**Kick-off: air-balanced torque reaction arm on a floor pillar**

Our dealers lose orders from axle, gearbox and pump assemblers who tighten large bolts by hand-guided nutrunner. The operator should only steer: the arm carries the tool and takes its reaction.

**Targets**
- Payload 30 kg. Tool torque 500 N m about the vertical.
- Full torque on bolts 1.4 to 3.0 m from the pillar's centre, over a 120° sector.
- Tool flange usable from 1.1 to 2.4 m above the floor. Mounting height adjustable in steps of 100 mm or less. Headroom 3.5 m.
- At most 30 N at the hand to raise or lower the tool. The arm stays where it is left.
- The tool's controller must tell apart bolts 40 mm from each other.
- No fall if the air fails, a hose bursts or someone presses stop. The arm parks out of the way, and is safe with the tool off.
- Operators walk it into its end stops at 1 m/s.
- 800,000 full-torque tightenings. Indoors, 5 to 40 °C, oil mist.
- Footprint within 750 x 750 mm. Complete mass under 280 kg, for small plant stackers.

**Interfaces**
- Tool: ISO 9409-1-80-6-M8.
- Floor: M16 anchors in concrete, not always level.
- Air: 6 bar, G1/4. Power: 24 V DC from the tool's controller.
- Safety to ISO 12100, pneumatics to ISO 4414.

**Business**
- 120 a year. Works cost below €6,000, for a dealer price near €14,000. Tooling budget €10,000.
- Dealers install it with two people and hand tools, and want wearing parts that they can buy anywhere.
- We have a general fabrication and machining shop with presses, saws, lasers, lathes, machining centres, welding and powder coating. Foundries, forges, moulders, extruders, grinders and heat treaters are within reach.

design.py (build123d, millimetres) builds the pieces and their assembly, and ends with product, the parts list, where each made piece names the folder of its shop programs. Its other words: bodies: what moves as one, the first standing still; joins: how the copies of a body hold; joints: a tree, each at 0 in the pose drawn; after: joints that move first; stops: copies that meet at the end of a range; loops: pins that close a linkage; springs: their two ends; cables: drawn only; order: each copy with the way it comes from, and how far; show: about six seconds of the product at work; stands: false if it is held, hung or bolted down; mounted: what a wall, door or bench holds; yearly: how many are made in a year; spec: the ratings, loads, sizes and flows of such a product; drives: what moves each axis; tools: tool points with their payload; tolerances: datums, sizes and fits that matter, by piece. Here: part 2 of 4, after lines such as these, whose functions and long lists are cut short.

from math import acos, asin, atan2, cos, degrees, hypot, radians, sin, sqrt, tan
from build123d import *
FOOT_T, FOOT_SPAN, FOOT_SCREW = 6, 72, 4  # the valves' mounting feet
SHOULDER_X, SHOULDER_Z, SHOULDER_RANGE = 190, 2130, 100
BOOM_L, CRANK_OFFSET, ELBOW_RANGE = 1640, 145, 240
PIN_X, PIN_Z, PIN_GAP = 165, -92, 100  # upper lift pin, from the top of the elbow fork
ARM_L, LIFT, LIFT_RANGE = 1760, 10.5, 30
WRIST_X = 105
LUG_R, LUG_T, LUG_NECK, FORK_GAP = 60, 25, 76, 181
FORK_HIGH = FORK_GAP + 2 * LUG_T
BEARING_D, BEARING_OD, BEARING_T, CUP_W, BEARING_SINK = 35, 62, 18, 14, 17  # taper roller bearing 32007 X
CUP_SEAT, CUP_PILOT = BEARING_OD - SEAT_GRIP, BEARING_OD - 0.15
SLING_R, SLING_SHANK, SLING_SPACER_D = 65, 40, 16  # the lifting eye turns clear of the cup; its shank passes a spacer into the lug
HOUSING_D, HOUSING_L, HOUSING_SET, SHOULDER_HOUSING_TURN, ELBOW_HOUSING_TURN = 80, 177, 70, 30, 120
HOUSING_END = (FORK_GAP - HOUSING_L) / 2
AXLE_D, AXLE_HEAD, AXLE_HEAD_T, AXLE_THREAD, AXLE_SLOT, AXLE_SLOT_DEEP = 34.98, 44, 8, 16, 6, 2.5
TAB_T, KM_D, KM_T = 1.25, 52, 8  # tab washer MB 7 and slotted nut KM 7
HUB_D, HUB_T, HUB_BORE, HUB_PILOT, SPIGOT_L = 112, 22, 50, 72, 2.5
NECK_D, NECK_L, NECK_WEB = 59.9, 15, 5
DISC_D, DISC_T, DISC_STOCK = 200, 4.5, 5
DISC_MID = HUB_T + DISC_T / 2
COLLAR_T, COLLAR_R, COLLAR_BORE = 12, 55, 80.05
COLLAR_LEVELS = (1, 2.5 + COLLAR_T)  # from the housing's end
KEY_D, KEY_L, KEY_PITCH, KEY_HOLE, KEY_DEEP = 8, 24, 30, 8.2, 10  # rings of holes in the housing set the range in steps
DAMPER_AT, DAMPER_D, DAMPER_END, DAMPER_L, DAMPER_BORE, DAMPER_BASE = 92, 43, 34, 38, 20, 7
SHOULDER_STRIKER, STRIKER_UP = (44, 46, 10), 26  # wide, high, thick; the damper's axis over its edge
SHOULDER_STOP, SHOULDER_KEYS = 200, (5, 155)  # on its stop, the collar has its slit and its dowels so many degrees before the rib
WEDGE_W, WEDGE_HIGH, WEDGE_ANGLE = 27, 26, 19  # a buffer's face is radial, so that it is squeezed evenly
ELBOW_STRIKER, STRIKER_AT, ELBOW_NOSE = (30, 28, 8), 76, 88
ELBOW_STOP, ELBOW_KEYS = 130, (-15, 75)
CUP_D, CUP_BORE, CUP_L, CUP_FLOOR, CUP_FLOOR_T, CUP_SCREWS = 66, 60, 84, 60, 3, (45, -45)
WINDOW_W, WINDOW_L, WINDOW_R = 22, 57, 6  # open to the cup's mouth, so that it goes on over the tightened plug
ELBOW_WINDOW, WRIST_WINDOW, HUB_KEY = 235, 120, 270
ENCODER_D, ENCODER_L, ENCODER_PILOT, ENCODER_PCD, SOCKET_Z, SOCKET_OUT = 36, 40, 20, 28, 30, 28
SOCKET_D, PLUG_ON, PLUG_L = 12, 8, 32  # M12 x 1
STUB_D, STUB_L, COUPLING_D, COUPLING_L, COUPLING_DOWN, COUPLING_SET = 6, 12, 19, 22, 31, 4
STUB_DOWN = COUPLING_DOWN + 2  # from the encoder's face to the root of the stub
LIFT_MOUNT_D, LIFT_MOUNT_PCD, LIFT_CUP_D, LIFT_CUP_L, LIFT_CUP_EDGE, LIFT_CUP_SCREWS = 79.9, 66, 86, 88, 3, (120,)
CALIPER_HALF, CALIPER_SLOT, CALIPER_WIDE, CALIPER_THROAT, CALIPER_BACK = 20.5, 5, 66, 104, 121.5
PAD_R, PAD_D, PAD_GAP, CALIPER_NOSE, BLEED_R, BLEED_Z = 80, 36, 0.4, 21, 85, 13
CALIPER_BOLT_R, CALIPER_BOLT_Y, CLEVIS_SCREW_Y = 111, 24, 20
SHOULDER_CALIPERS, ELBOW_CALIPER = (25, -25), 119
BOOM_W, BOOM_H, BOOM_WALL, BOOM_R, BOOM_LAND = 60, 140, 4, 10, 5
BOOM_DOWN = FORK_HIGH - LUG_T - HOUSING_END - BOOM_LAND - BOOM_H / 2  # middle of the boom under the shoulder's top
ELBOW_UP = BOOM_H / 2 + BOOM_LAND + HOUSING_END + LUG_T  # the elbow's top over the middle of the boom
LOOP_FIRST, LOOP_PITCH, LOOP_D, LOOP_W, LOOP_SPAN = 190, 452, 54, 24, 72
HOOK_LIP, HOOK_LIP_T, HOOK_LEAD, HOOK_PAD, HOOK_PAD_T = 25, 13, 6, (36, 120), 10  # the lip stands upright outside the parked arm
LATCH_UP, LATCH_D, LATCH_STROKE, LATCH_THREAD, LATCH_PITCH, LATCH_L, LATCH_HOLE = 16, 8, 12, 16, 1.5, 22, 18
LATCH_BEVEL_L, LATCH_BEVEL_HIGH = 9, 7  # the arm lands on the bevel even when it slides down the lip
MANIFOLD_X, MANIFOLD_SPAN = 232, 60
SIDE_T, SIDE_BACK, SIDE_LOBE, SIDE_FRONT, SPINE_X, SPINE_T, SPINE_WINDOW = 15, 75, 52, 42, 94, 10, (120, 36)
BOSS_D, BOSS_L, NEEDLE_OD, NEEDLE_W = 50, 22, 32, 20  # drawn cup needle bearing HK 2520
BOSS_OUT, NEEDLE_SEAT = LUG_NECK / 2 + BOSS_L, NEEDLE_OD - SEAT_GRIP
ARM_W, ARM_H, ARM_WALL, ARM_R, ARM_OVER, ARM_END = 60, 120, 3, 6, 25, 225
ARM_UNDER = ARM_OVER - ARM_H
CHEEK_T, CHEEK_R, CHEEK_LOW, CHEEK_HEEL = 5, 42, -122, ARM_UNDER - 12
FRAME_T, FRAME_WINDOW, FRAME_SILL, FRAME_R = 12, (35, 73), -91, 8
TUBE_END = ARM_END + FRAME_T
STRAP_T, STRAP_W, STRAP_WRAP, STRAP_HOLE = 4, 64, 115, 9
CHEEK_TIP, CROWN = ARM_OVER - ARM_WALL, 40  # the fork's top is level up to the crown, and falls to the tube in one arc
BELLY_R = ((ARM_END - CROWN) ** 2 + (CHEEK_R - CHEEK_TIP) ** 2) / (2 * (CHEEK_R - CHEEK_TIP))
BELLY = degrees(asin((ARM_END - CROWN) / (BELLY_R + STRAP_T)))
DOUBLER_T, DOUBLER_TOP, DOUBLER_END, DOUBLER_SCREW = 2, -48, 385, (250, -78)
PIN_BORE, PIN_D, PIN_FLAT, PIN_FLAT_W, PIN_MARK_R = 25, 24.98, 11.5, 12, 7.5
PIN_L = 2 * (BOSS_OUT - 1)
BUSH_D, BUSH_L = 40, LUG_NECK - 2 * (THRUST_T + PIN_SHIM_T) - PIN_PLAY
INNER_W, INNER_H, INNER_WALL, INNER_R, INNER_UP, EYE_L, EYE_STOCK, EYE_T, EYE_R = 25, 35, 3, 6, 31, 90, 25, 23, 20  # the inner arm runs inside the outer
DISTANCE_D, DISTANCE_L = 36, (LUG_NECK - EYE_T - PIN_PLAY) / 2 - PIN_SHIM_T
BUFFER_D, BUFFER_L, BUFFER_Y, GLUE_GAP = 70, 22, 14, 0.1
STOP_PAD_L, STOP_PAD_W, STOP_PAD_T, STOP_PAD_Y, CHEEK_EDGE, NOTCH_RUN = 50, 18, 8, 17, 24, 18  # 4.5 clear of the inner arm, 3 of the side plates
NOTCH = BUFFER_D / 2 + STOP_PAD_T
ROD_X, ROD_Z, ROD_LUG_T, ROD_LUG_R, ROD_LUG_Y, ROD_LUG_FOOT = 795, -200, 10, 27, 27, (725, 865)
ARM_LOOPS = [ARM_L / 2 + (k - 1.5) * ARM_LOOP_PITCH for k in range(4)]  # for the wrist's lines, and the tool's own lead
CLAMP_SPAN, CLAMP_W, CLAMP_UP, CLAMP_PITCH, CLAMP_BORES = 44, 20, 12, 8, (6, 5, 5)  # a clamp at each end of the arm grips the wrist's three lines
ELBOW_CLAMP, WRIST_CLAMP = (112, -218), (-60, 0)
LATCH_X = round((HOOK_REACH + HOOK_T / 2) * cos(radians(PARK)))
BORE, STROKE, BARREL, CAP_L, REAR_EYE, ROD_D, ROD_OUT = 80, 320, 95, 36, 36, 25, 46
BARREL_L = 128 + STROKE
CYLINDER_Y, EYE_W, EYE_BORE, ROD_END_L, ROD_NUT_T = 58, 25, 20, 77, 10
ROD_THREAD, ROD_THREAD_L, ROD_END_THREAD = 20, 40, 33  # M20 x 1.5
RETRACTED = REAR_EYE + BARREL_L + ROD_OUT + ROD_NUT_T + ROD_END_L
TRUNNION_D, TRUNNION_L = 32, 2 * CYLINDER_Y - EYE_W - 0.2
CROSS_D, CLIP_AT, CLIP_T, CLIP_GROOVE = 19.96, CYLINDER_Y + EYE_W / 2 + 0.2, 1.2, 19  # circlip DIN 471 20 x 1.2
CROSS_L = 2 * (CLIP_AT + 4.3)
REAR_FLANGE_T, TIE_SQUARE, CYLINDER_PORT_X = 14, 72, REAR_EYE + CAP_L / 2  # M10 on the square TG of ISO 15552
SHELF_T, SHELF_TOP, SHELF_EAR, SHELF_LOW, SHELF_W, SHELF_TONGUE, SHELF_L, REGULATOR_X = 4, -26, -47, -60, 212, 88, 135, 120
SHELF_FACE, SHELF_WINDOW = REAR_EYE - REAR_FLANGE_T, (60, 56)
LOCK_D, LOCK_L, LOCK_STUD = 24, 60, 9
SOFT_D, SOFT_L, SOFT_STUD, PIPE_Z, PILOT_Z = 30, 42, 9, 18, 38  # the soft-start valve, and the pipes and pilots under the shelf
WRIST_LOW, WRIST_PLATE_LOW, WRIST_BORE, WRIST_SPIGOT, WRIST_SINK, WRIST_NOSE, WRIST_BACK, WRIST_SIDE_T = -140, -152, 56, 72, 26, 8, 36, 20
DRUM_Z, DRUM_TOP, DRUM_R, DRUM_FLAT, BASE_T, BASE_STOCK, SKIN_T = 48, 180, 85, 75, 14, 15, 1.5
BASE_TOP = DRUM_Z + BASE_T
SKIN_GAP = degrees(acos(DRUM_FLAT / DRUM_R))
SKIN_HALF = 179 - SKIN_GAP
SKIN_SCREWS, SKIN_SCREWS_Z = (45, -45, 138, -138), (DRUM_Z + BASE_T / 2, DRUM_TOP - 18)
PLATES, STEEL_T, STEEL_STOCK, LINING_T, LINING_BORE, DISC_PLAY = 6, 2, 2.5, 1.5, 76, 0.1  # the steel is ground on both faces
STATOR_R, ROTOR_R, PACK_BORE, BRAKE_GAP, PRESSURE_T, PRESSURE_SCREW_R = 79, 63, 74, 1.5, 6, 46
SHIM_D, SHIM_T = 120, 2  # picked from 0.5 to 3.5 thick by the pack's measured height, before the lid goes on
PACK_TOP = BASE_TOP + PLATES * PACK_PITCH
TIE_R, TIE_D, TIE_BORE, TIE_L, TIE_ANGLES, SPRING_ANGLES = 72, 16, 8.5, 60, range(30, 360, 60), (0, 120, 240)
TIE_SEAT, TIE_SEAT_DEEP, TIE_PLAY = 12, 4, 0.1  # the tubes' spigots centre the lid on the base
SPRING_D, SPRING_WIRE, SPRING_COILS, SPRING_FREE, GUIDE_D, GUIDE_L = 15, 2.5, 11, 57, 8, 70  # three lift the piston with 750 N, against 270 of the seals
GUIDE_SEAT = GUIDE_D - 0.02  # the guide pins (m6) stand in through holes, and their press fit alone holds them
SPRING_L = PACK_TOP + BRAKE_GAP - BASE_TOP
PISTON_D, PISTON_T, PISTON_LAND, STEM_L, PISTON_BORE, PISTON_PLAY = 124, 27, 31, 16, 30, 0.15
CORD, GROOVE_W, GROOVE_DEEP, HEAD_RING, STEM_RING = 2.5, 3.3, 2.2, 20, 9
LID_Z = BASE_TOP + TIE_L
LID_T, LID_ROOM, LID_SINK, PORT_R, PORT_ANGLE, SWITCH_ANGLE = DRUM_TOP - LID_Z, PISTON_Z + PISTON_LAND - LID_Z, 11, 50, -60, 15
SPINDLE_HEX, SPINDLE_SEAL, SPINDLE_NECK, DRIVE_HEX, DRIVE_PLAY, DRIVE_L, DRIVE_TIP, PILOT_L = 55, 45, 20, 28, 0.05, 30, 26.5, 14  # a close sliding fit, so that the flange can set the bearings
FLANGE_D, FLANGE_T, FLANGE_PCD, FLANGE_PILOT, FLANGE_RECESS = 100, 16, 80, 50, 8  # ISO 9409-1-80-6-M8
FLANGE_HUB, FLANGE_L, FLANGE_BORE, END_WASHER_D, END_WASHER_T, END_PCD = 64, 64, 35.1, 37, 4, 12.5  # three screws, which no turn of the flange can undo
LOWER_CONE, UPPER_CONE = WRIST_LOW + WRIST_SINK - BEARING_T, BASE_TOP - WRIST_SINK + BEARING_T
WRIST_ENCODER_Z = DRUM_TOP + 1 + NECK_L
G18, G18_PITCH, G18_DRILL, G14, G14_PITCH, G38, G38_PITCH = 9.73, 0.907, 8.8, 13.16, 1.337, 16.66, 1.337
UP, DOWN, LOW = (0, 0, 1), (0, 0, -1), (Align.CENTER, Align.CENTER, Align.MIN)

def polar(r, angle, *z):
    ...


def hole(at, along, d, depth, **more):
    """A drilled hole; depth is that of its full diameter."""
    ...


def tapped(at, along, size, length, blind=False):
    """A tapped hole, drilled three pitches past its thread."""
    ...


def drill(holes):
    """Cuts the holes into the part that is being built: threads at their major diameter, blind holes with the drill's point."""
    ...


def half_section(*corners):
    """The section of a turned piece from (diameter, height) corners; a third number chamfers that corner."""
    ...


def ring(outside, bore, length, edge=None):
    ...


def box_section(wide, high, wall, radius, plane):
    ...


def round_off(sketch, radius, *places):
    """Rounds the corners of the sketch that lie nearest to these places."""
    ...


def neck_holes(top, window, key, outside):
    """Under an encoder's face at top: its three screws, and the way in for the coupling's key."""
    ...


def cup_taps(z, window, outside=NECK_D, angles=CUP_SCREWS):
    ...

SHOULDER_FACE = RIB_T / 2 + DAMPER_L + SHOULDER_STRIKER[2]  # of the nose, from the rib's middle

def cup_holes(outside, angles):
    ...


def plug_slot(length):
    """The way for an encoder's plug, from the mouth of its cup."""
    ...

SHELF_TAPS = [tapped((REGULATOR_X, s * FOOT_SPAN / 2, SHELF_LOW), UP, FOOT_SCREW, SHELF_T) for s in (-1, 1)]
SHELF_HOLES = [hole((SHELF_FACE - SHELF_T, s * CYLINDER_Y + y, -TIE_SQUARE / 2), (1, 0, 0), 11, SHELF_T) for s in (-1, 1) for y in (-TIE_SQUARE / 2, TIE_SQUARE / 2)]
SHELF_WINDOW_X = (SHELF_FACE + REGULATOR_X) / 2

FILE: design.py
def make_valve_shelf():
    """Hangs on the screws of both cylinders' rear flanges, ties them together, and carries the balancing regulator; x runs along the rods."""
    back = SHELF_FACE - SHELF_T
    with BuildPart() as part:
        with BuildSketch(Plane.XZ) as angle:
            Polygon((back, SHELF_TOP), (back, SHELF_LOW), (SHELF_L, SHELF_LOW), (SHELF_L, SHELF_LOW + SHELF_T), (SHELF_FACE, SHELF_LOW + SHELF_T), (SHELF_FACE, SHELF_TOP), align=None)
            round_off(angle, 2 * SHELF_T, (back, SHELF_LOW))
            round_off(angle, SHELF_T, (SHELF_FACE, SHELF_LOW + SHELF_T))
        extrude(amount=SHELF_TONGUE / 2, both=True)
        with BuildSketch(Plane.YZ.offset(back)):
            with Locations((0, (SHELF_TOP + SHELF_EAR) / 2)):
                RectangleRounded(SHELF_W, SHELF_TOP - SHELF_EAR, 4)
        extrude(amount=SHELF_T)
        with BuildSketch(Plane.XY.offset(SHELF_LOW)):
            with Locations((SHELF_WINDOW_X, 0)):
                RectangleRounded(*SHELF_WINDOW, 8)
        extrude(amount=SHELF_T, mode=Mode.SUBTRACT)
        drill(SHELF_TAPS + SHELF_HOLES)
    return part.part


def make_trunnion():
    return ring(TRUNNION_D, EYE_BORE, TRUNNION_L, 0.5)


def make_cross_pin():
    end = [(CROSS_D, CLIP_AT), (CLIP_GROOVE, CLIP_AT), (CLIP_GROOVE, CLIP_AT + CLIP_T + 0.1), (CROSS_D, CLIP_AT + CLIP_T + 0.1), (CROSS_D, CROSS_L / 2, 1), (0, CROSS_L / 2)]
    with BuildPart() as part:
        revolve(half_section(*[(d, -z, *edge) for d, z, *edge in end[::-1]], *end))
    return part.part


LIFT_MOUNT_L = PIN_L / 2 + STUB_DOWN - LUG_NECK / 2 - SIDE_T
LIFT_MOUNT_HOLES = [hole(polar(LIFT_MOUNT_PCD / 2, a, LIFT_MOUNT_L), DOWN, 5.5, LIFT_MOUNT_L + 1) for a in (60, 180, 300)]
LIFT_MOUNT_HOLES += neck_holes(LIFT_MOUNT_L, 0, 0, LIFT_MOUNT_D) + cup_taps(NECK_L / 2, 0, LIFT_MOUNT_D, LIFT_CUP_SCREWS)


def make_lift_sensor_mount():
    """Centred on the pivot boss."""
    with BuildPart() as part:
        revolve(half_section((BOSS_D + 0.2, 0, 3), (LIFT_MOUNT_D, 0, 0.5), (LIFT_MOUNT_D, LIFT_MOUNT_L, 1), (ENCODER_PILOT, LIFT_MOUNT_L, 0.5), (ENCODER_PILOT, LIFT_MOUNT_L - NECK_WEB), (BOSS_D + 0.2, LIFT_MOUNT_L - NECK_WEB)))
        drill(LIFT_MOUNT_HOLES)
    return part.part


LIFT_CUP_HOLES, LIFT_WINDOW_L = cup_holes(LIFT_CUP_D, LIFT_CUP_SCREWS), LIFT_MOUNT_L + SOCKET_Z + WINDOW_W / 2


def make_lift_sensor_cover():
    bore = LIFT_MOUNT_D + 0.1
    with BuildPart() as part:
        revolve(half_section((bore, 0, 0.5), (LIFT_CUP_D, 0, 0.5), (LIFT_CUP_D, LIFT_CUP_L, LIFT_CUP_EDGE), (0, LIFT_CUP_L), (0, LIFT_CUP_L - CUP_FLOOR_T), (bore, LIFT_CUP_L - CUP_FLOOR_T)))
        extrude(plug_slot(LIFT_WINDOW_L), LIFT_CUP_D, mode=Mode.SUBTRACT)
        drill(LIFT_CUP_HOLES)
    return part.part


# ================================================================ parallelogram: x runs along the arm from its pin
ARM_HOLES = [hole((LATCH_X, ARM_W / 2, ARM_UNDER + LATCH_UP), (0, -1, 0), LATCH_HOLE, ARM_WALL + 1)]  # for the park latch
ARM_TAPS = [tapped((x, ARM_W / 2, ARM_OVER - ARM_H / 2 + s * LOOP_SPAN / 2), (0, -1, 0), FOOT_SCREW, ARM_WALL) for x in ARM_LOOPS for s in (-1, 1)]
DOUBLER_TAPS = [tapped((x, s * ARM_W / 2, DOUBLER_SCREW[1]), (0, -s, 0), 5, ARM_WALL) for x in (DOUBLER_SCREW[0], ARM_L - DOUBLER_SCREW[0]) for s in (-1, 1)]


def make_outer_arm_tube():
    with BuildPart() as part:
        extrude(box_section(ARM_W, ARM_H, ARM_WALL, ARM_R, Plane((TUBE_END, 0, ARM_OVER - ARM_H / 2), (0, 1, 0), (1, 0, 0))), ARM_L - 2 * TUBE_END)
        drill(ARM_HOLES + ARM_TAPS + DOUBLER_TAPS)
    return part.part


def make_arm_frame():
    """Tube, cheeks and strap are welded to it all round, and ground flush; the inner arm's eye is threaded through its window."""
    with BuildPart() as part:
        with BuildSketch():
            with Locations((0, CHEEK_HEEL)):
                RectangleRounded(ARM_W, CHEEK_TIP + STRAP_T - CHEEK_HEEL, 2, align=(Align.CENTER, Align.MIN))
            with Locations((0, FRAME_SILL)):
                RectangleRounded(*FRAME_WINDOW, FRAME_R, align=(Align.CENTER, Align.MIN), mode=Mode.SUBTRACT)
        extrude(amount=FRAME_T)
    return part.part


def stop_point(off, along):
    """A place on the cheek, off and along the line through both pins at the end of the lift."""
    return Vector(polar(off, LIFT_RANGE)) + polar(along, LIFT_RANGE - 90)


def stop_edge(y, off=CHEEK_EDGE):
    """Where an edge that runs beside that line reaches the height y."""
    return (off / cos(radians(LIFT_RANGE)) - y * tan(radians(LIFT_RANGE)), y)


def make_arm_cheek():
    notch = [stop_point(off, PIN_GAP + along) for off, along in ((NOTCH, -STOP_PAD_L / 2 - NOTCH_RUN), (NOTCH, STOP_PAD_L / 2), (CHEEK_EDGE, STOP_PAD_L / 2 + NOTCH_RUN))]
    throat = polar(CHEEK_R, degrees(atan2(notch[0].Y, notch[0].X) - acos(CHEEK_R / notch[0].length)))
    with BuildPart() as part:
        with BuildSketch() as outline:
            with BuildLine():
                Polyline(throat, *notch, stop_edge(CHEEK_LOW), (ARM_END, CHEEK_HEEL), (ARM_END, CHEEK_TIP))
                RadiusArc((CROWN, CHEEK_R), (ARM_END, CHEEK_TIP), BELLY_R)
                Line((CROWN, CHEEK_R), (0, CHEEK_R))
                ThreePointArc((0, CHEEK_R), (-CHEEK_R, 0), throat)
            make_face()
            round_off(outline, 20, tuple(notch[0])[:2])
            round_off(outline, 6, stop_edge(CHEEK_LOW))
            Circle(BUSH_D / 2 + 0.15, mode=Mode.SUBTRACT)
        extrude(amount=CHEEK_T)
    return part.part


def make_stop_pad():
    """A flange across the cheek's notch, which meets the buffer."""
    with BuildPart() as part:
        Box(STOP_PAD_L, STOP_PAD_W, STOP_PAD_T, align=LOW)
    return part.part


def make_arm_doubler():
    """Laps the seams between cheek, frame and tube; it is welded round its edge, and a screw draws its middle tight."""
    nose, heel, tail = stop_edge(DOUBLER_TOP, NOTCH + 6), stop_edge(CHEEK_LOW + 4, NOTCH + 6), (DOUBLER_END, ARM_UNDER + 3)
    with BuildPart() as part:
        with BuildSketch() as outline:
            with BuildLine():
                Polyline(nose, heel, tail, (DOUBLER_END - 10, DOUBLER_TOP - 20))
                ThreePointArc((DOUBLER_END - 10, DOUBLER_TOP - 20), (ARM_END, DOUBLER_TOP), nose)
            make_face()
            fillet(outline.vertices(), 5)
            with Locations(DOUBLER_SCREW):
                Circle(3, mode=Mode.SUBTRACT)
        extrude(amount=DOUBLER_T)
    return part.part


SET_ANGLE = 110  # where the pin's set screw is reached through the strap
STRAP_HOLES = [hole(polar(CHEEK_R + STRAP_T, SET_ANGLE, 0), polar(-1, SET_ANGLE, 0), STRAP_HOLE, STRAP_T + 2)]


def make_arm_strap():
    """Closes the top of the fork and is rolled round the pin."""
    with BuildPart() as part:
        with BuildSketch():
            with BuildLine():
                wraps = [CenterArc((0, 0), CHEEK_R + t, 90, STRAP_WRAP) for t in (0, STRAP_T)]
                bellies = [CenterArc((CROWN, CHEEK_R - BELLY_R), BELLY_R + t, 90, -BELLY) for t in (0, STRAP_T)]
                for wrap, belly in zip(wraps, bellies):
                    Line(wrap @ 0, belly @ 0)
                for inner, outer in (wraps, bellies):
                    Line(inner @ 1, outer @ 1)
            make_face()
        extrude(amount=STRAP_W / 2, both=True)
        drill(STRAP_HOLES)
    return part.part


BUSH_TAPS = [tapped((BUSH_D / 2, 0, BUSH_L / 2), (-1, 0, 0), 8, 8.5)]


def make_pin_sleeve():
    with BuildPart() as part:
        add(ring(BUSH_D, PIN_BORE, BUSH_L, 0.5))
        drill(BUSH_TAPS)
    return part.part


def make_rod_lug():
    with BuildPart() as part:
        with BuildSketch() as outline:
            Polygon((ROD_LUG_FOOT[0], ARM_UNDER), (ROD_X - ROD_LUG_R, ROD_Z - ROD_LUG_R), (ROD_X + ROD_LUG_R - 4, ROD_Z - ROD_LUG_R), (ROD_LUG_FOOT[1], ARM_UNDER), align=None)
            fillet(outline.vertices().group_by(Axis.Y)[0], ROD_LUG_R - 3)
            with Locations((ROD_X, ROD_Z)):
                Circle(TRUNNION_D / 2 + 0.15, mode=Mode.SUBTRACT)
        extrude(amount=ROD_LUG_T)
    return part.part


INNER_VENT = [hole((ARM_L / 2, 0, INNER_UP - INNER_H / 2), UP, 4, INNER_WALL + 1)]


def make_inner_arm_tube():
    with BuildPart() as part:
        extrude(box_section(INNER_W, INNER_H, INNER_WALL, INNER_R, Plane((EYE_L, 0, INNER_UP), (0, 1, 0), (1, 0, 0))), ARM_L - 2 * EYE_L)
        drill(INNER_VENT)
    return part.part


EYE_SET = -60
EYE_HOLES = [hole((0, 0, EYE_T), DOWN, PIN_BORE - 0.3, EYE_T + 3, ream=PIN_BORE, countersink=PIN_BORE + 2), hole((0, 0, 0), UP, PIN_BORE - 0.3, 2, countersink=PIN_BORE + 2),
             tapped(polar(EYE_R, EYE_SET, EYE_T / 2), polar(-1, EYE_SET, 0), 8, 8.5)]


def make_inner_arm_eye():
    top, under = INNER_UP + INNER_H / 2, INNER_UP - INNER_H / 2
    with BuildPart() as part:
        with BuildSketch() as outline:
            Circle(EYE_R)
            Polygon(polar(EYE_R, EYE_SET + 5), (EYE_L - 30, under), (EYE_L, under), (EYE_L, top), (EYE_L - 45, top), polar(EYE_R, 120), align=None)
            round_off(outline, 25, (EYE_L - 30, under), (EYE_L - 45, top))
        extrude(amount=EYE_T)
        drill(EYE_HOLES)
    return part.part


# In each plain end, a thread for the puller, and a hole toward the flat by which the pin is clocked
PIN_HOLES = [h for s in (-1, 1) for h in (tapped((0, 0, s * PIN_L / 2), (0, 0, -s), 6, 12, blind=True), hole((PIN_MARK_R, 0, s * PIN_L / 2), (0, 0, -s), 3, 4, blind=True))]


def pin(holes, *top):
    with BuildPart() as part:
        revolve(half_section((0, -PIN_L / 2), (PIN_D, -PIN_L / 2, 1.5), (PIN_D, PIN_L / 2, 1.5), *top))
        with Locations((PIN_FLAT, 0, 0)):  # the set screw bears here
            Box(5, PIN_D, PIN_FLAT_W, align=(Align.MIN, Align.CENTER, Align.CENTER), mode=Mode.SUBTRACT)
        drill(holes)
    return part.part


def make_link_pin():
    return pin(PIN_HOLES, (0, PIN_L / 2))


def make_sensor_pin():
    return pin(PIN_HOLES[:2], (STUB_D - 0.02, PIN_L / 2), (STUB_D - 0.02, PIN_L / 2 + STUB_L, 0.5), (0, PIN_L / 2 + STUB_L))


def make_distance_bush():
    return ring(DISTANCE_D, PIN_BORE, DISTANCE_L, 0.5)


def make_lift_buffer():
    return ring(BUFFER_D, DISTANCE_D + GLUE_GAP, BUFFER_L)


# ================================================================ wrist: the origin lies on its axis, level with the upper pin
WRIST_SIDE_TAPS = [tapped((WRIST_CLAMP[0], WRIST_CLAMP[1] + s * CLAMP_SPAN / 2, 0), UP, FOOT_SCREW, 7, blind=True) for s in (-1, 1)]


def make_wrist_side_plate():
    back = -WRIST_X - WRIST_BACK
    with BuildPart() as part:
        with BuildSketch() as outline:
            Polygon((back, WRIST_PLATE_LOW + 8), (-30, WRIST_PLATE_LOW - 8), (WRIST_NOSE, WRIST_PLATE_LOW + 20), (WRIST_NOSE, DRUM_Z), (back, DRUM_Z), align=None)
            round_off(outline, WRIST_BACK - 2, (back, WRIST_PLATE_LOW), (back, DRUM_Z))
            with Locations((-WRIST_X, 0), (-WRIST_X, -PIN_GAP)):
                Circle(NEEDLE_SEAT / 2, mode=Mode.SUBTRACT)
        extrude(amount=WRIST_SIDE_T)
        chamfer([edge for face in part.faces().filter_by(Plane.XY) for wire in face.inner_wires() for edge in wire.edges()], 0.5)
        drill(WRIST_SIDE_TAPS)
    return part.part


def make_wrist_housing():
    with BuildPart() as part:
        revolve(half_section((CUP_SEAT, WRIST_LOW, 0.5), (LUG_NECK, WRIST_LOW, 1), (LUG_NECK, DRUM_Z), (WRIST_SPIGOT, DRUM_Z), (WRIST_SPIGOT, BASE_TOP - 0.5, 1), (CUP_SEAT, BASE_TOP - 0.5, 0.5),
                             (CUP_SEAT, BASE_TOP - WRIST_SINK), (WRIST_BORE, BASE_TOP - WRIST_SINK), (WRIST_BORE, WRIST_LOW + WRIST_SINK), (CUP_SEAT, WRIST_LOW + WRIST_SINK)))
    return part.part


def dee(radius, flat):
    """The drum's outline: a circle, flat where the outer arm passes."""
    with BuildSketch() as outline:
        Circle(radius)
        with Locations((-flat, 0)):
            Rectangle(radius, 2 * radius, align=(Align.MAX, Align.CENTER), mode=Mode.SUBTRACT)
    return outline.sketch


def skin_taps(z):
    return [tapped(polar(DRUM_R, a, z), polar(-1, a, 0), 4, 7.5, blind=True) for a in SKIN_SCREWS] + [tapped((-DRUM_FLAT, 0, z), (1, 0, 0), 4, 7.5, blind=True)]


def tie_seats(z, along):
    return [hole(polar(TIE_R, a, z), along, TIE_SEAT - 0.1, TIE_SEAT_DEEP, ream=TIE_SEAT, blind=True) for a in TIE_ANGLES]


BASE_HOLES = tie_seats(BASE_T, DOWN) + [tapped(polar(TIE_R, a, BASE_T - TIE_SEAT_DEEP), DOWN, 8, BASE_T - TIE_SEAT_DEEP) for a in TIE_ANGLES] + skin_taps(BASE_T / 2)
BASE_HOLES += [hole(polar(TIE_R, a, BASE_T), DOWN, GUIDE_D - 0.2, BASE_T + 3, ream=GUIDE_SEAT) for a in SPRING_ANGLES]


def make_brake_base():
    with BuildPart() as part:
        extrude(dee(DRUM_R, DRUM_FLAT), BASE_T)
        Hole(WRIST_SPIGOT / 2 + 0.15)
        drill(BASE_HOLES)
    return part.part


def make_tie_tube():
    spigot, out = TIE_SEAT - TIE_PLAY, TIE_SEAT_DEEP - 0.5
    with BuildPart() as part:
        revolve(half_section((TIE_BORE, -out), (spigot, -out, 0.5), (spigot, 0), (TIE_D, 0, 0.5), (TIE_D, TIE_L, 0.5), (spigot, TIE_L), (spigot, TIE_L + out, 0.5), (TIE_BORE, TIE_L + out)))
    return part.part


def notched(thickness, spring_notch, holes=()):
    """A steel plate of the brake, keyed to the tie tubes."""
    with BuildPart() as part:
        with BuildSketch():
            add(dee(STATOR_R, DRUM_FLAT - 2))
            Circle(PACK_BORE / 2, mode=Mode.SUBTRACT)
            for angles, wide in ((TIE_ANGLES, TIE_D + 0.4), (SPRING_ANGLES, spring_notch)):
                with Locations(*[Rot(0, 0, a) * Pos(TIE_R + 10, 0) for a in angles]):
                    SlotCenterToCenter(20, wide, mode=Mode.SUBTRACT)
        extrude(amount=thickness)
        drill(holes)
    return part.part


def make_brake_stator():
    return notched(STEEL_T, SPRING_D + 2)


PRESSURE_HOLES = [hole(polar(PRESSURE_SCREW_R, a, 0), UP, 5.5, PRESSURE_T + 1, countersink=12.2) for a in SPRING_ANGLES]
PISTON_TAPS = [tapped(polar(PRESSURE_SCREW_R, a, 0), UP, 5, 12, blind=True) for a in SPRING_ANGLES]


def make_pressure_plate():
    return notched(PRESSURE_T, GUIDE_D + 0.5, PRESSURE_HOLES)


def make_brake_shim():
    with BuildPart() as part:
        add(ring(SHIM_D, PACK_BORE, SHIM_T))
        with Locations(*[polar(PRESSURE_SCREW_R, a) for a in SPRING_ANGLES]):
            Hole(3)
    return part.part


def make_friction_disc():
    """The steel core alone, without the lining bonded to each face."""
    with BuildPart() as part:
        with BuildSketch():
            Circle(ROTOR_R)
            RegularPolygon((SPINDLE_HEX + DISC_PLAY) / 2, 6, major_radius=False, mode=Mode.SUBTRACT)
        extrude(amount=STEEL_T)
    return part.part


def make_return_spring():
    return ring(SPRING_D, SPRING_D - 2 * SPRING_WIRE, SPRING_L)


def groove(d, bore, z):
    return [(d, z - GROOVE_W / 2), (bore - 2 * GROOVE_DEEP, z - GROOVE_W / 2), (bore - 2 * GROOVE_DEEP, z + GROOVE_W / 2), (d, z + GROOVE_W / 2)]


def make_brake_piston():
    head, stem, land = PISTON_D - PISTON_PLAY, HUB_BORE - PISTON_PLAY, PISTON_LAND
    with BuildPart() as part:
        revolve(half_section((PISTON_BORE, 0, 0.5), (head, 0, 0.5), *groove(head, PISTON_D, HEAD_RING), (head, PISTON_T, 1), (HUB_BORE + 12, PISTON_T), (HUB_BORE + 12, land), (stem, land),
                             *groove(stem, HUB_BORE, land + STEM_RING), (stem, land + STEM_L, 1), (PISTON_BORE, land + STEM_L, 0.5)))
        drill(PISTON_TAPS)
    return part.part


LID_TOP = LID_T + 1 + NECK_L
LID_HOLES = [hole(polar(TIE_R, a, LID_T - LID_SINK), DOWN, 9, LID_T - LID_SINK - TIE_SEAT_DEEP + 1) for a in TIE_ANGLES] + tie_seats(0, UP) + skin_taps(SKIN_SCREWS_Z[1] - LID_Z)
LID_HOLES += neck_holes(LID_TOP, WRIST_WINDOW, WRIST_WINDOW, 2 * DRUM_R) + cup_taps(LID_TOP - NECK_L / 2, WRIST_WINDOW)
LID_HOLES += [hole(polar(PORT_R, a, LID_T), DOWN, G18_DRILL, LID_T - LID_ROOM + 0.5, tap=G18, pitch=G18_PITCH, tap_depth=10) for a in (PORT_ANGLE, SWITCH_ANGLE)]  # G1/8, for the air and its pressure switch


def make_brake_cylinder():
    with BuildPart() as part:
        revolve(half_section((PISTON_D, 0, 1.5), (2 * DRUM_R, 0, 0.5), (2 * DRUM_R, LID_T, 0.5), (HUB_PILOT, LID_T), (HUB_PILOT, LID_T + 1), (NECK_D, LID_T + 1), (NECK_D, LID_TOP, 1), (ENCODER_PILOT, LID_TOP, 0.5),
                             (ENCODER_PILOT, LID_TOP - NECK_WEB), (HUB_BORE, LID_TOP - NECK_WEB), (HUB_BORE, LID_ROOM, 1.5), (PISTON_D, LID_ROOM)))
        split(bisect_by=Plane.YZ.offset(-DRUM_FLAT), keep=Keep.TOP)
        with Locations(*[polar(TIE_R, a, LID_T) for a in TIE_ANGLES]):
            Hole(7.5, LID_SINK)
        drill(LID_HOLES)
    return part.part


SKIN_R, SKIN_H = DRUM_R + 0.05, DRUM_TOP - DRUM_Z - 2

def make_drum_cover():
    with BuildPart() as part:
        with BuildSketch(Plane.XZ):
            with Locations((SKIN_R, DRUM_Z)):
                Rectangle(SKIN_T, SKIN_H, align=Align.MIN)
        section = part.pending_faces.pop().rotate(Axis.Z, -SKIN_HALF)
        revolve(section, revolution_arc=2 * SKIN_HALF)
        drill([hole(polar(SKIN_R + SKIN_T, a, z), polar(-1, a, 0), 5, 2 * SKIN_T) for a in SKIN_SCREWS for z in SKIN_SCREWS_Z])
    return part.part


def make_drum_flat_cover():
    with BuildPart() as part:
        with BuildSketch():
            with Locations((0, DRUM_Z + SKIN_H / 2)):
                RectangleRounded(2 * DRUM_R * sin(radians(SKIN_GAP)) + 2, SKIN_H, 2)
            with Locations(*[(0, z) for z in SKIN_SCREWS_Z]):
                Circle(2.5, mode=Mode.SUBTRACT)
        extrude(amount=SKIN_T)
    return part.part


SPINDLE_END, HEX_FROM, HEX_TO = LOWER_CONE - PILOT_L - DRIVE_L + 1, BASE_TOP + 1, PACK_TOP + 3
END_SCREWS = [polar(END_PCD / 2, a) for a in (0, 120, 240)]
SPINDLE_TAPS = [tapped((*at, SPINDLE_END), UP, 6, 17, blind=True) for at in END_SCREWS]


def make_wrist_spindle():
    """Turned from hexagon bar, which drives the friction discs; a second hexagon drives the hand flange."""
    stub, drive_top = WRIST_ENCODER_Z - STUB_DOWN, LOWER_CONE - PILOT_L + 1
    with BuildPart() as part:
        revolve(half_section((0, drive_top), (AXLE_D, drive_top, 1), (AXLE_D, UPPER_CONE), (SPINDLE_SEAL, UPPER_CONE, 1), (SPINDLE_SEAL, HEX_FROM), (SPINDLE_NECK, HEX_FROM), (SPINDLE_NECK, stub, 1),
                             (STUB_D - 0.02, stub), (STUB_D - 0.02, stub + STUB_L, 0.5), (0, stub + STUB_L)))
        for flats, low, high in ((SPINDLE_HEX, HEX_FROM, HEX_TO), (DRIVE_HEX - DRIVE_PLAY, SPINDLE_END, drive_top)):
            with BuildSketch(Plane.XY.offset(low)):
                RegularPolygon(flats / 2, 6, major_radius=False)
            extrude(amount=high - low)
        revolve(half_section((DRIVE_TIP, SPINDLE_END), (AXLE_D, SPINDLE_END), (AXLE_D, SPINDLE_END + (AXLE_D - DRIVE_TIP) / 2)), mode=Mode.SUBTRACT)  # lead-in
        drill(SPINDLE_TAPS)
    return part.part


FLANGE_HOLES = [tapped(polar(FLANGE_PCD / 2, a, 0), UP, 8, FLANGE_T) for a in range(30, 360, 60)] + [hole((FLANGE_PCD / 2, 0, 0), UP, 7.8, FLANGE_T + 3, ream=8)]
FLANGE_SEAT = FLANGE_L - PILOT_L - DRIVE_L


def flange_blank():
    with BuildPart() as part:
        revolve(half_section((FLANGE_PILOT, 0, 0.5), (FLANGE_D, 0, 1), (FLANGE_D, FLANGE_T, 1), (FLANGE_HUB, FLANGE_T), (FLANGE_HUB, FLANGE_L - 10, 1), (SPINDLE_SEAL, FLANGE_L - 10), (SPINDLE_SEAL, FLANGE_L, 0.8),
                             (FLANGE_BORE, FLANGE_L, 0.5), (FLANGE_BORE, FLANGE_L - PILOT_L), (DRIVE_HEX, FLANGE_L - PILOT_L), (DRIVE_HEX, FLANGE_SEAT), (END_WASHER_D + 1, FLANGE_SEAT), (END_WASHER_D + 1, FLANGE_RECESS), (FLANGE_PILOT, FLANGE_RECESS)))
    return part.part


def make_hand_flange():
    with BuildPart() as part:
        add(flange_blank())
        with BuildSketch():
            RegularPolygon(DRIVE_HEX / 2, 6, major_radius=False)
        extrude(amount=FLANGE_L, mode=Mode.SUBTRACT)
        drill(FLANGE_HOLES)
    return part.part


def make_end_washer():
    with BuildPart() as part:
        Cylinder(END_WASHER_D / 2, END_WASHER_T, align=LOW)
        with Locations(*END_SCREWS):
            Hole(3.3)
    return part.part


# ================================================================ bought parts
KEY = {3: 2.5, 4: 3, 5: 4, 6: 5, 8: 6, 10: 8}
HEXAGON = {8: (13, 5.3, 6.8, 9.2), 12: (18, 7.5, 10.8, 14.4), 16: (24, 10, 14.8, 19.6)}  # across flats, bolt head, nut, lock nut


def hexagon(flats, z=0):
    with BuildSketch(Plane.XY.offset(z)) as outline:
        RegularPolygon(flats / 2, 6, major_radius=False)
    return outline.sketch


def cap_screw(d, length):
    head = {3: 5.5, 5: 8.5, 6: 10, 8: 13, 10: 16}[d]
    with BuildPart() as part:
        revolve(half_section((0, -length), (d, -length, d / 12), (d, 0), (head, 0), (head, d, d / 12), (0, d)))
        extrude(hexagon(KEY[d], d), -0.55 * d, mode=Mode.SUBTRACT)
    return part.part


def button_screw(d, length):
    head, high = {4: 7.6, 5: 9.5, 8: 14}[d], 0.55 * d
    with BuildPart() as part:
        revolve(half_section((0, -length), (d, -length, d / 12), (d, 0), (head, 0), (head, 0.15 * high), (0.85 * head, 0.6 * high), (0.55 * head, high), (0, high)))
        extrude(hexagon(0.6 * d, high), -0.6 * high, mode=Mode.SUBTRACT)
    return part.part


def flat_screw(d, length):
    with BuildPart() as part:
        revolve(half_section((0, -length), (d, -length, d / 12), (d, -0.62 * d), (2.24 * d, 0), (0, 0)))
        extrude(hexagon(0.6 * d), -0.45 * d, mode=Mode.SUBTRACT)
    return part.part


def set_screw(d, length):
    with BuildPart() as part:
        revolve(half_section((0, -length), (d, -length, d / 12), (d, 0), (0, 0)))
        extrude(hexagon(d / 2), -0.39 * length, mode=Mode.SUBTRACT)
    return part.part


def hex_bolt(d, length):
    flats, high = HEXAGON[d][:2]
    with BuildPart() as part:
        extrude(hexagon(flats), high)
        revolve(half_section((0, 0), (1.2 * flats, 0), (1.2 * flats, high, 0.1 * flats), (0, high)), mode=Mode.INTERSECT)
        revolve(half_section((0, -length), (d, -length, 0.6), (d, 0), (0, 0)))
    return part.part


def nut(d, lock=False):
    flats, _, high, collar = HEXAGON[d]
    with BuildPart() as part:
        extrude(hexagon(flats), high)
        if lock:
            Cylinder(0.46 * flats, collar, align=LOW)
        Hole(d / 2)
    return part.part


def o_ring(bore):
    with BuildPart() as part:
        Torus((bore + CORD) / 2, CORD / 2)
    return part.part


def make_bearing_cone():
    with BuildPart() as part:
        revolve(half_section((BEARING_D, 0, 0.8), (45, 0), (45, 1), (54.5, 1), (58, CUP_W), (48, CUP_W), (48, BEARING_T), (BEARING_D, BEARING_T, 0.8)))
    return part.part


def make_bearing_cup():
    with BuildPart() as part:
        revolve(half_section((54.3, 0), (BEARING_OD, 0, 0.8), (BEARING_OD, CUP_W), (58.07, CUP_W)))
    return part.part


def make_tab_washer():
    with BuildPart() as part:
        add(ring(57, BEARING_D + 0.1, TAB_T))
        with Locations((0, -BEARING_D / 2, 0)):
            Box(AXLE_SLOT, 4, TAB_T, align=LOW)
    return part.part


def make_slotted_nut():
    with BuildPart() as part:
        add(ring(KM_D, BEARING_D, KM_T, 0.8))
        with PolarLocations(KM_D / 2, 4):
            Box(4, 5, KM_T, align=LOW, mode=Mode.SUBTRACT)
    return part.part


def make_circlip():
    with BuildPart() as part:
        with BuildSketch():
            with Locations((-0.5, 0)):  # widest at its back
                Circle(CLIP_GROOVE / 2 + 2.1)
            Circle(CLIP_GROOVE / 2, mode=Mode.SUBTRACT)
            Rectangle(CLIP_GROOVE, 2, align=(Align.MIN, Align.CENTER), mode=Mode.SUBTRACT)
        extrude(amount=CLIP_T)
    return part.part


def make_guide_pin():
    with BuildPart() as part:
        revolve(half_section((0, 0), (GUIDE_D, 0, 0.6), (GUIDE_D, GUIDE_L, 0.6), (0, GUIDE_L)))
    return part.part


def make_lifting_eye():
    with BuildPart() as part:
        Cylinder(10, 6, align=LOW)
        Cylinder(4, SLING_SHANK, align=(Align.CENTER, Align.CENTER, Align.MAX))
        with Locations((0, 0, 18.5)):
            Torus(14, 4, rotation=(0, 90, 0))
    return part.part


KEY_TAPS = [tapped((0, 0, 0), DOWN, 5, 8, blind=True)]


def make_key_dowel():
    with BuildPart() as part:
        revolve(half_section((0, -KEY_L), (KEY_D, -KEY_L, 0.8), (KEY_D, 0, 0.4), (0, 0)))
        drill(KEY_TAPS)
    return part.part


def make_swing_damper():
    with BuildPart() as part:
        with BuildSketch(Plane.XZ):
            with BuildLine():
                Polyline((DAMPER_END / 2, DAMPER_L), (DAMPER_BORE / 2, DAMPER_L), (DAMPER_BORE / 2, DAMPER_BASE), (4.25, DAMPER_BASE), (4.25, 0), (DAMPER_END / 2, 0))
                ThreePointArc((DAMPER_END / 2, 0), (DAMPER_D / 2, DAMPER_L / 2), (DAMPER_END / 2, DAMPER_L))
            make_face()
        revolve()
    return part.part


def make_park_latch():
    with BuildPart() as part:
        revolve(half_section((0, -HOOK_LIP_T), (LATCH_THREAD, -HOOK_LIP_T, 1), (LATCH_THREAD, LATCH_L, 1), (0, LATCH_L)))
        extrude(hexagon(19), 6)
        Hole(LATCH_D / 2 + 0.02)
    return part.part


def make_latch_pin():
    """With its knob; the arm's round edge pushes it back by the bevel, which faces up, along x."""
    tip = -HOOK_LIP_T - LATCH_STROKE
    with BuildPart() as part:
        revolve(half_section((0, tip), (LATCH_D, tip), (LATCH_D, LATCH_L), (16, LATCH_L), (16, LATCH_L + 10), (25, LATCH_L + 14), (25, LATCH_L + 22, 3), (0, LATCH_L + 22)))
        with BuildSketch(Plane.XZ):
            Polygon((LATCH_D / 2 - LATCH_BEVEL_HIGH, tip), (LATCH_D / 2 + LATCH_BEVEL_HIGH, tip), (LATCH_D / 2 + LATCH_BEVEL_HIGH, tip + 2 * LATCH_BEVEL_L), align=None)
        extrude(amount=LATCH_D, both=True, mode=Mode.SUBTRACT)
    return part.part


NIPPLE_L = 14


def nipple(at, way, d=12, length=NIPPLE_L):
    """A push-in fitting or a plug, as part of the unit that is being built."""
    with Locations(Plane(at, z_dir=way)):
        Cylinder(d / 2, length, align=LOW)


ENCODER_TAPS = [tapped(polar(ENCODER_PCD / 2, a, 0), UP, 3, 6, blind=True) for a in (60, 180, 300)]


def make_encoder():
    with BuildPart() as part:
        revolve(half_section((STUB_D + 0.04, -3), (ENCODER_PILOT - 0.04, -3, 0.5), (ENCODER_PILOT - 0.04, 0), (ENCODER_D, 0), (ENCODER_D, ENCODER_L, 1), (0, ENCODER_L), (0, 20), (STUB_D + 0.04, 20)))
        nipple((ENCODER_D / 2 - 3, 0, SOCKET_Z), (1, 0, 0), SOCKET_D, SOCKET_OUT - ENCODER_D / 2 + 3)  # M12 socket
        drill(ENCODER_TAPS)
    return part.part


def make_plug():
    with BuildPart() as part:
        revolve(half_section((SOCKET_D, 0), (15, 0, 0.5), (15, 11, 0.5), (12, 11), (12, PLUG_L - 9), (8, PLUG_L), (0, PLUG_L), (0, PLUG_ON + 0.5), (SOCKET_D, PLUG_ON + 0.5)))
    return part.part


def make_encoder_shaft():
    with BuildPart() as part:
        revolve(half_section((0, -19), (STUB_D - 0.02, -19, 0.5), (STUB_D - 0.02, 20), (0, 20)))
    return part.part


COUPLING_TAPS = [tapped((COUPLING_D / 2, 0, z), (-1, 0, 0), 3, 6.5) for z in (COUPLING_SET, COUPLING_L - COUPLING_SET)]


def make_coupling():
    with BuildPart() as part:
        add(ring(COUPLING_D, STUB_D, COUPLING_L, 0.4))
        with Locations(*[(0, 0, COUPLING_L / 2 + k * 2.5) for k in (-1, 0, 1)]):
            add(ring(COUPLING_D + 1, 12, 0.8), mode=Mode.SUBTRACT)
        drill(COUPLING_TAPS)
    return part.part


CALIPER_PORT = (CALIPER_BOLT_R - 4, 0, CALIPER_HALF)


def make_caliper():
    with BuildPart() as part:
        with BuildSketch() as outline:
            with Locations((PAD_R, 0)):
                Circle(CALIPER_NOSE)
            waist = [(PAD_R, -CALIPER_NOSE), (CALIPER_THROAT - 10, -CALIPER_NOSE), (CALIPER_THROAT - 2, -CALIPER_WIDE / 2), (CALIPER_BACK, -CALIPER_WIDE / 2)]
            Polygon(*waist, *[(x, -y) for x, y in waist[::-1]], align=None)
            round_off(outline, 7, *[(x, s * y) for x, y in waist[1:] for s in (-1, 1)])
        extrude(amount=CALIPER_HALF, both=True)
        Box(2 * CALIPER_THROAT, 2 * CALIPER_WIDE, 2 * CALIPER_SLOT, mode=Mode.SUBTRACT)
        with Locations((PAD_R, 0, 0)):
            Cylinder(PAD_D / 2, 2 * (CALIPER_SLOT + 6), mode=Mode.SUBTRACT)
        with Locations(*[(CALIPER_BOLT_R, s * CALIPER_BOLT_Y, 0) for s in (-1, 1)]):
            Hole(4.2)
        drill([hole(CALIPER_PORT, DOWN, G18, 9)])  # G1/8
        extrude(Plane((BLEED_R, -CALIPER_NOSE, BLEED_Z), z_dir=(0, -1, 0)) * hexagon(8), 3)  # the plug in its second port
        nipple((BLEED_R, -CALIPER_NOSE - 3, BLEED_Z), (0, -1, 0), 5, 4)
    return part.part


def make_brake_pad():
    with BuildPart() as part:
        with Locations((PAD_R, 0, DISC_T / 2 + PAD_GAP)):
            Cylinder(PAD_D / 2, CALIPER_SLOT + 6 - DISC_T / 2 - PAD_GAP, align=LOW)
    return part.part


def foot(span, wide):
    """The mounting foot of the unit that is being built, for two M4 screws."""
    Box(span + 14, wide, FOOT_T, align=LOW)
    with Locations((-span / 2, 0), (span / 2, 0)):
        Hole(FOOT_SCREW / 2 + 0.25)


LOOP_UP = FOOT_T + LOOP_D / 2 - 3.5


def make_cable_loop():
    with BuildPart() as part:
        foot(LOOP_SPAN, LOOP_W)
        with BuildSketch(Plane.XZ):
            with Locations((0, LOOP_UP)):
                Circle(LOOP_D / 2)
                Circle(LOOP_D / 2 - 2.5, mode=Mode.SUBTRACT)
        extrude(amount=LOOP_W / 2 - 1, both=True)
    return part.part


def make_line_clamp():
    with BuildPart() as part:
        foot(CLAMP_SPAN, CLAMP_W)
        Box(4 * CLAMP_PITCH, CLAMP_W, CLAMP_UP + 6, align=LOW)
        for k, bore in enumerate(CLAMP_BORES):
            with Locations(((k - 1) * CLAMP_PITCH, 0, CLAMP_UP)):
                Cylinder(bore / 2, CLAMP_W, rotation=(90, 0, 0), mode=Mode.SUBTRACT)
    return part.part


CYLINDER_PORT = hole((CYLINDER_PORT_X, 0, -BARREL / 2), UP, G38, 12)  # G3/8
CYLINDER_TAPS = [tapped((REAR_EYE, y, -TIE_SQUARE / 2), (1, 0, 0), 10, 18, blind=True) for y in (-TIE_SQUARE / 2, TIE_SQUARE / 2)]


def make_cylinder():
    """Profile barrel with its end caps and the rear swivel eye at the origin; x runs along the rod."""
    front = REAR_EYE + BARREL_L
    with BuildPart() as part:
        with BuildSketch(Plane.YZ.offset(REAR_EYE)):
            RectangleRounded(BARREL - 2, BARREL - 2, 9)
            with PolarLocations(BARREL / 2, 4), Locations((0, -24), (0, 24)):
                Rectangle(8, 5, mode=Mode.SUBTRACT)  # sensor slots
        extrude(amount=BARREL_L)
        for x, length in ((SHELF_FACE, CAP_L + REAR_FLANGE_T), (front - CAP_L, CAP_L)):
            with BuildSketch(Plane.YZ.offset(x)):
                RectangleRounded(BARREL, BARREL, 7)
            extrude(amount=length)
        with BuildSketch(Plane.XZ):
            SlotCenterPoint((10, 0), (0, 0), 50)
            Circle(EYE_BORE / 2, mode=Mode.SUBTRACT)
        extrude(amount=EYE_W / 2, both=True)
        nipple((front, 0, 0), (1, 0, 0), 45, 33)
        nipple((front - CAP_L / 2, 0, -BARREL / 2), DOWN, 16, 8)  # silencer: the rod side is open to the air
        for y in (-TIE_SQUARE / 2, TIE_SQUARE / 2):
            nipple((SHELF_FACE, y, TIE_SQUARE / 2), (-1, 0, 0), 16, 10)  # the flange's upper screws
            drill([hole((SHELF_FACE, y, -TIE_SQUARE / 2), (1, 0, 0), 11, REAR_FLANGE_T), *[hole((front, y, s * TIE_SQUARE / 2), (-1, 0, 0), 15, 5) for s in (-1, 1)]])
        with Locations(Plane.YZ.offset(REAR_EYE + CAP_L + 12)):
            Cylinder(BORE / 2, STROKE + 30, align=LOW, mode=Mode.SUBTRACT)
            Cylinder(ROD_D / 2 + 0.02, BARREL_L, align=LOW, mode=Mode.SUBTRACT)
        drill([CYLINDER_PORT, *CYLINDER_TAPS, *[hole((x, 22, -BARREL / 2), UP, 8, 3) for x in (CYLINDER_PORT_X, front - CAP_L / 2)]])  # port, flange screws, cushion screws
    return part.part


ROD_SHOULDER = -ROD_END_L - ROD_NUT_T


def make_piston_rod():
    """Along z, from the middle of the rod end."""
    piston = REAR_EYE + CAP_L + 12 - RETRACTED
    with BuildPart() as part:
        revolve(half_section((0, piston), (BORE - 0.1, piston), (BORE - 0.1, piston + 30), (ROD_D, piston + 30), (ROD_D, ROD_SHOULDER), (ROD_THREAD, ROD_SHOULDER), (ROD_THREAD, ROD_SHOULDER + ROD_THREAD_L, 1), (0, ROD_SHOULDER + ROD_THREAD_L)))
    return part.part


def make_rod_nut():
    with BuildPart() as part:
        extrude(hexagon(30), ROD_NUT_T)
        Hole(ROD_THREAD / 2)
    return part.part


def make_rod_end():
    with BuildPart() as part:
        Cylinder(25, 18, rotation=(90, 0, 0))
        Cylinder(14, EYE_W, rotation=(90, 0, 0))
        with Locations((0, 0, -ROD_END_L)):
            Cylinder(13.75, ROD_END_L - 24, align=LOW)
            Cylinder(17, 10, align=LOW)
            Cylinder(ROD_THREAD / 2, ROD_END_THREAD, align=LOW, mode=Mode.SUBTRACT)
        Cylinder(EYE_BORE / 2, EYE_W + 2, rotation=(90, 0, 0), mode=Mode.SUBTRACT)
    return part.part


def valve(wide, high, deep, ports, span=FOOT_SPAN):
    """A valve body on its foot, as part of the unit that is being built; z stands off the panel, y is up."""
    foot(span, 24)
    with BuildSketch() as outline:
        RectangleRounded(wide, high, 4)
    extrude(outline.sketch, deep)
    for at, way in ports:
        nipple(at, way)


LEFT, RIGHT, ABOVE, BELOW = (-1, 0, 0), (1, 0, 0), (0, 1, 0), (0, -1, 0)
LOCKOUT_PORTS = [((-24, -35, 58), LEFT), ((24, -35, 58), RIGHT)]
FILTER_PORTS = [((-25, 14, 50), LEFT), ((25, 14, 50), RIGHT), ((25, -14, 50), RIGHT)]
REGULATOR_PORTS = [((0, 25, PILOT_Z), ABOVE)] + [((s * 16, -14, PILOT_Z), (s, 0, 0)) for s in (-1, 1)]  # inlet, and the two pilots that are teed from it
REGULATOR_OUTLET = hole((0, -25, PIPE_Z), ABOVE, G14, SOFT_STUD + 3)  # G1/4
SOFT_PORTS = [((s * (SOFT_D / 2 - 2), 0, SOFT_L - 10), (s, 0, 0)) for s in (-1, 1)]
SOLENOID_PORTS = [((-25, -14, 40), LEFT), ((25, -14, 40), RIGHT), ((25, 14, 40), RIGHT)]
BOX_PORTS = [((x, 57, z), ABOVE) for x in (-17, 0, 17) for z in (22, 46)] + [((28, -30, 40), RIGHT), ((28, 10, 40), RIGHT), ((0, -30, 62), UP)]  # eight M12, and the conduit
LOCKING_PORTS = [((LOCK_D / 2 - 2, 0, z - SHELF_LOW - BARREL / 2), RIGHT) for z in (PIPE_Z, PILOT_Z)]
SWITCH_PLUG = ((0, 0, 34), UP)
MANIFOLD_PORTS = [((0, 0, 24), UP)] + [((x, s * 15, 14), (0, s, 0)) for s in (1, -1) for x in (-8, 8)]


def make_lockout_valve():
    with BuildPart() as part:
        valve(48, 110, 88, LOCKOUT_PORTS)
        nipple((0, 55, 62), ABOVE, 44, 28)
        nipple((0, -55, 62), BELOW, 20, 18)  # silencer
    return part.part


def make_lockout_handle():
    with BuildPart() as part:
        nipple((0, 83, 62), ABOVE, 26, 30)
        nipple((0, 113, 62), ABOVE, 14, 26)
        with BuildSketch(Plane((0, 139, 62), z_dir=ABOVE)):
            SlotOverall(62, 22)
        extrude(amount=12)
    return part.part


def make_filter_regulator():
    with BuildPart() as part:
        valve(50, 50, 75, FILTER_PORTS)
        nipple((0, -25, 50), BELOW, 42, 85)  # bowl
        nipple((0, -110, 50), BELOW, 12, 14)
        nipple((0, 25, 50), ABOVE, 36, 48)  # knob
    return part.part


def make_gauge():
    with BuildPart() as part:
        revolve(half_section((0, 0), (14, 0), (14, 8), (42, 8, 2), (42, 30, 1), (37, 30), (37, 28), (0, 28)))
    return part.part


def make_precision_regulator():
    with BuildPart() as part:
        valve(50, 50, 52, REGULATOR_PORTS)
        nipple((0, 0, 52), UP, 40, 22)
        nipple((0, 0, 74), UP, 10, 12)
        nipple((0, 0, 86), UP, 34, 14)  # knob
        drill([REGULATOR_OUTLET])
    return part.part


def make_soft_start_valve():
    """Screws into the regulator's outlet; its body swivels."""
    with BuildPart() as part:
        extrude(hexagon(19), 8)
        revolve(half_section((0, -SOFT_STUD), (G14, -SOFT_STUD, 1), (G14, 8), (SOFT_D, 8, 1), (SOFT_D, SOFT_L, 1), (0, SOFT_L)))
        nipple((0, 0, SOFT_L), UP, 10, 8)  # sets the pressure at which it opens
        for port in SOFT_PORTS:
            nipple(*port)
    return part.part


def make_pressure_switch():
    with BuildPart() as part:
        extrude(hexagon(17), 8)
        revolve(half_section((0, -7), (G18, -7, 0.5), (G18, 8), (17, 8), (17, SWITCH_PLUG[0][2], 1), (0, SWITCH_PLUG[0][2])))
        nipple(*SWITCH_PLUG)
    return part.part


def make_solenoid_valve():
    with BuildPart() as part:
        valve(50, 64, 58, SOLENOID_PORTS)
    return part.part


def make_junction_box():
    with BuildPart() as part:
        valve(56, 114, 62, BOX_PORTS)
    return part.part


def make_locking_valve():
    """Screws straight into a cylinder's port; its body swivels."""
    with BuildPart() as part:
        extrude(hexagon(LOCK_D - 4), 8)
        revolve(half_section((0, -LOCK_STUD), (G38, -LOCK_STUD, 1), (G38, 8), (LOCK_D, 8, 1), (LOCK_D, LOCK_L, 1), (0, LOCK_L)))
        nipple((0, 0, LOCK_L), UP, 10, 5)  # release button
        for port in LOCKING_PORTS:
            nipple(*port)
    return part.part


def make_manifold():
    with BuildPart() as part:
        valve(46, 30, 24, MANIFOLD_PORTS, MANIFOLD_SPAN)
    return part.part


def make_air_fitting():
    with BuildPart() as part:
        extrude(hexagon(13), 6)
        Cylinder(6, 14, align=LOW)
        Cylinder(G18 / 2, 7, align=(Align.CENTER, Align.CENTER, Align.MAX))
        Hole(2)
    return part.part


# ================================================================ frames
FLIP, HALF_TURN = Rot(180, 0, 0), Rot(0, 0, 180)
SHOULDER = Pos(SHOULDER_X, 0, SHOULDER_Z) * HALF_TURN  # a fork's frame: on the axis, on top of the upper lug, x along its neck
BOOM = Pos(SHOULDER_X, 0, SHOULDER_Z - BOOM_DOWN)
BOOM_END = BOOM * Pos(BOOM_L, -CRANK_OFFSET, 0)
ELBOW = BOOM_END * Pos(0, 0, ELBOW_UP) * HALF_TURN
RAISE = Rot(0, -LIFT, 0)
OUTER = ELBOW * Pos(PIN_X, 0, PIN_Z) * RAISE
INNER_ARM = ELBOW * Pos(PIN_X, 0, PIN_Z - PIN_GAP) * RAISE
OUTER_ENDS, INNER_ENDS = [[arm, arm * Pos(ARM_L, 0, 0) * HALF_TURN] for arm in (OUTER, INNER_ARM)]
WRIST = OUTER * Pos(ARM_L, 0, 0) * RAISE.inverse() * Pos(WRIST_X, 0, 0)
FORKS = [SHOULDER, ELBOW]
HOUSINGS = [BOOM * Pos(0, 0, HOUSING_L - BOOM_LAND - BOOM_H / 2) * Rot(0, 0, SHOULDER_HOUSING_TURN) * FLIP, BOOM_END * Pos(0, 0, BOOM_H / 2 + BOOM_LAND - HOUSING_L) * Rot(0, 0, ELBOW_HOUSING_TURN)]
AXLES = [Pos(0, 0, BEARING_T - BEARING_SINK) * fork * Rot(0, 0, turn) for fork, turn in ((SHOULDER, SHOULDER_HOUSING_TURN), (ELBOW, ELBOW_HOUSING_TURN - 180))]
LUG_FACES = [fork * face for fork in FORKS for face in (Pos(0, 0, 0), Pos(0, 0, -FORK_HIGH) * FLIP)]  # outer faces, z outward
HUBS = [SHOULDER * HALF_TURN, ELBOW]
CALIPERS = [Pos(0, 0, DISC_MID) * fork * Rot(0, 0, 180 + a) for fork, a in ((SHOULDER, SHOULDER_CALIPERS[0]), (SHOULDER, SHOULDER_CALIPERS[1]), (ELBOW, ELBOW_CALIPER))]
COLLAR_1, COLLAR_2 = [LUG_T + HOUSING_END + z for z in COLLAR_LEVELS]  # from the lug's outer face
SHOULDER_SLIT = SHOULDER_RANGE + SHOULDER_STOP
SHOULDER_COLLARS = [SHOULDER * Rot(0, 0, -SHOULDER_SLIT) * Pos(0, 0, -COLLAR_2 - COLLAR_T), SHOULDER * Rot(0, 0, SHOULDER_SLIT) * Pos(0, 0, -COLLAR_1) * FLIP]
ELBOW_COLLARS = [ELBOW * Rot(0, 0, -ELBOW_STOP) * Pos(0, 0, COLLAR_2 - FORK_HIGH), ELBOW * Rot(0, 0, ELBOW_RANGE + ELBOW_STOP) * Pos(0, 0, COLLAR_1 + COLLAR_T - FORK_HIGH) * FLIP]
COLLARS = SHOULDER_COLLARS + ELBOW_COLLARS
SHOULDER_STRIKERS = [place * Rot(0, 0, SHOULDER_STOP) * Pos(DAMPER_AT, -SHOULDER_FACE, (COLLAR_T + s * (SHOULDER_STRIKER[1] - COLLAR_T)) / 2) * Rot(-90, 0, 0) for place, s in zip(SHOULDER_COLLARS, (-1, 1))]
ELBOW_STRIKERS = [place * Rot(0, 0, ELBOW_STOP - WEDGE_ANGLE) * Pos(STRIKER_AT, -ELBOW_STRIKER[2], up) * Rot(-90, 0, 0)
                  for place, up in zip(ELBOW_COLLARS, (COLLAR_1 - COLLAR_2 + ELBOW_STRIKER[1] / 2, COLLAR_T - ELBOW_STRIKER[1] / 2))]
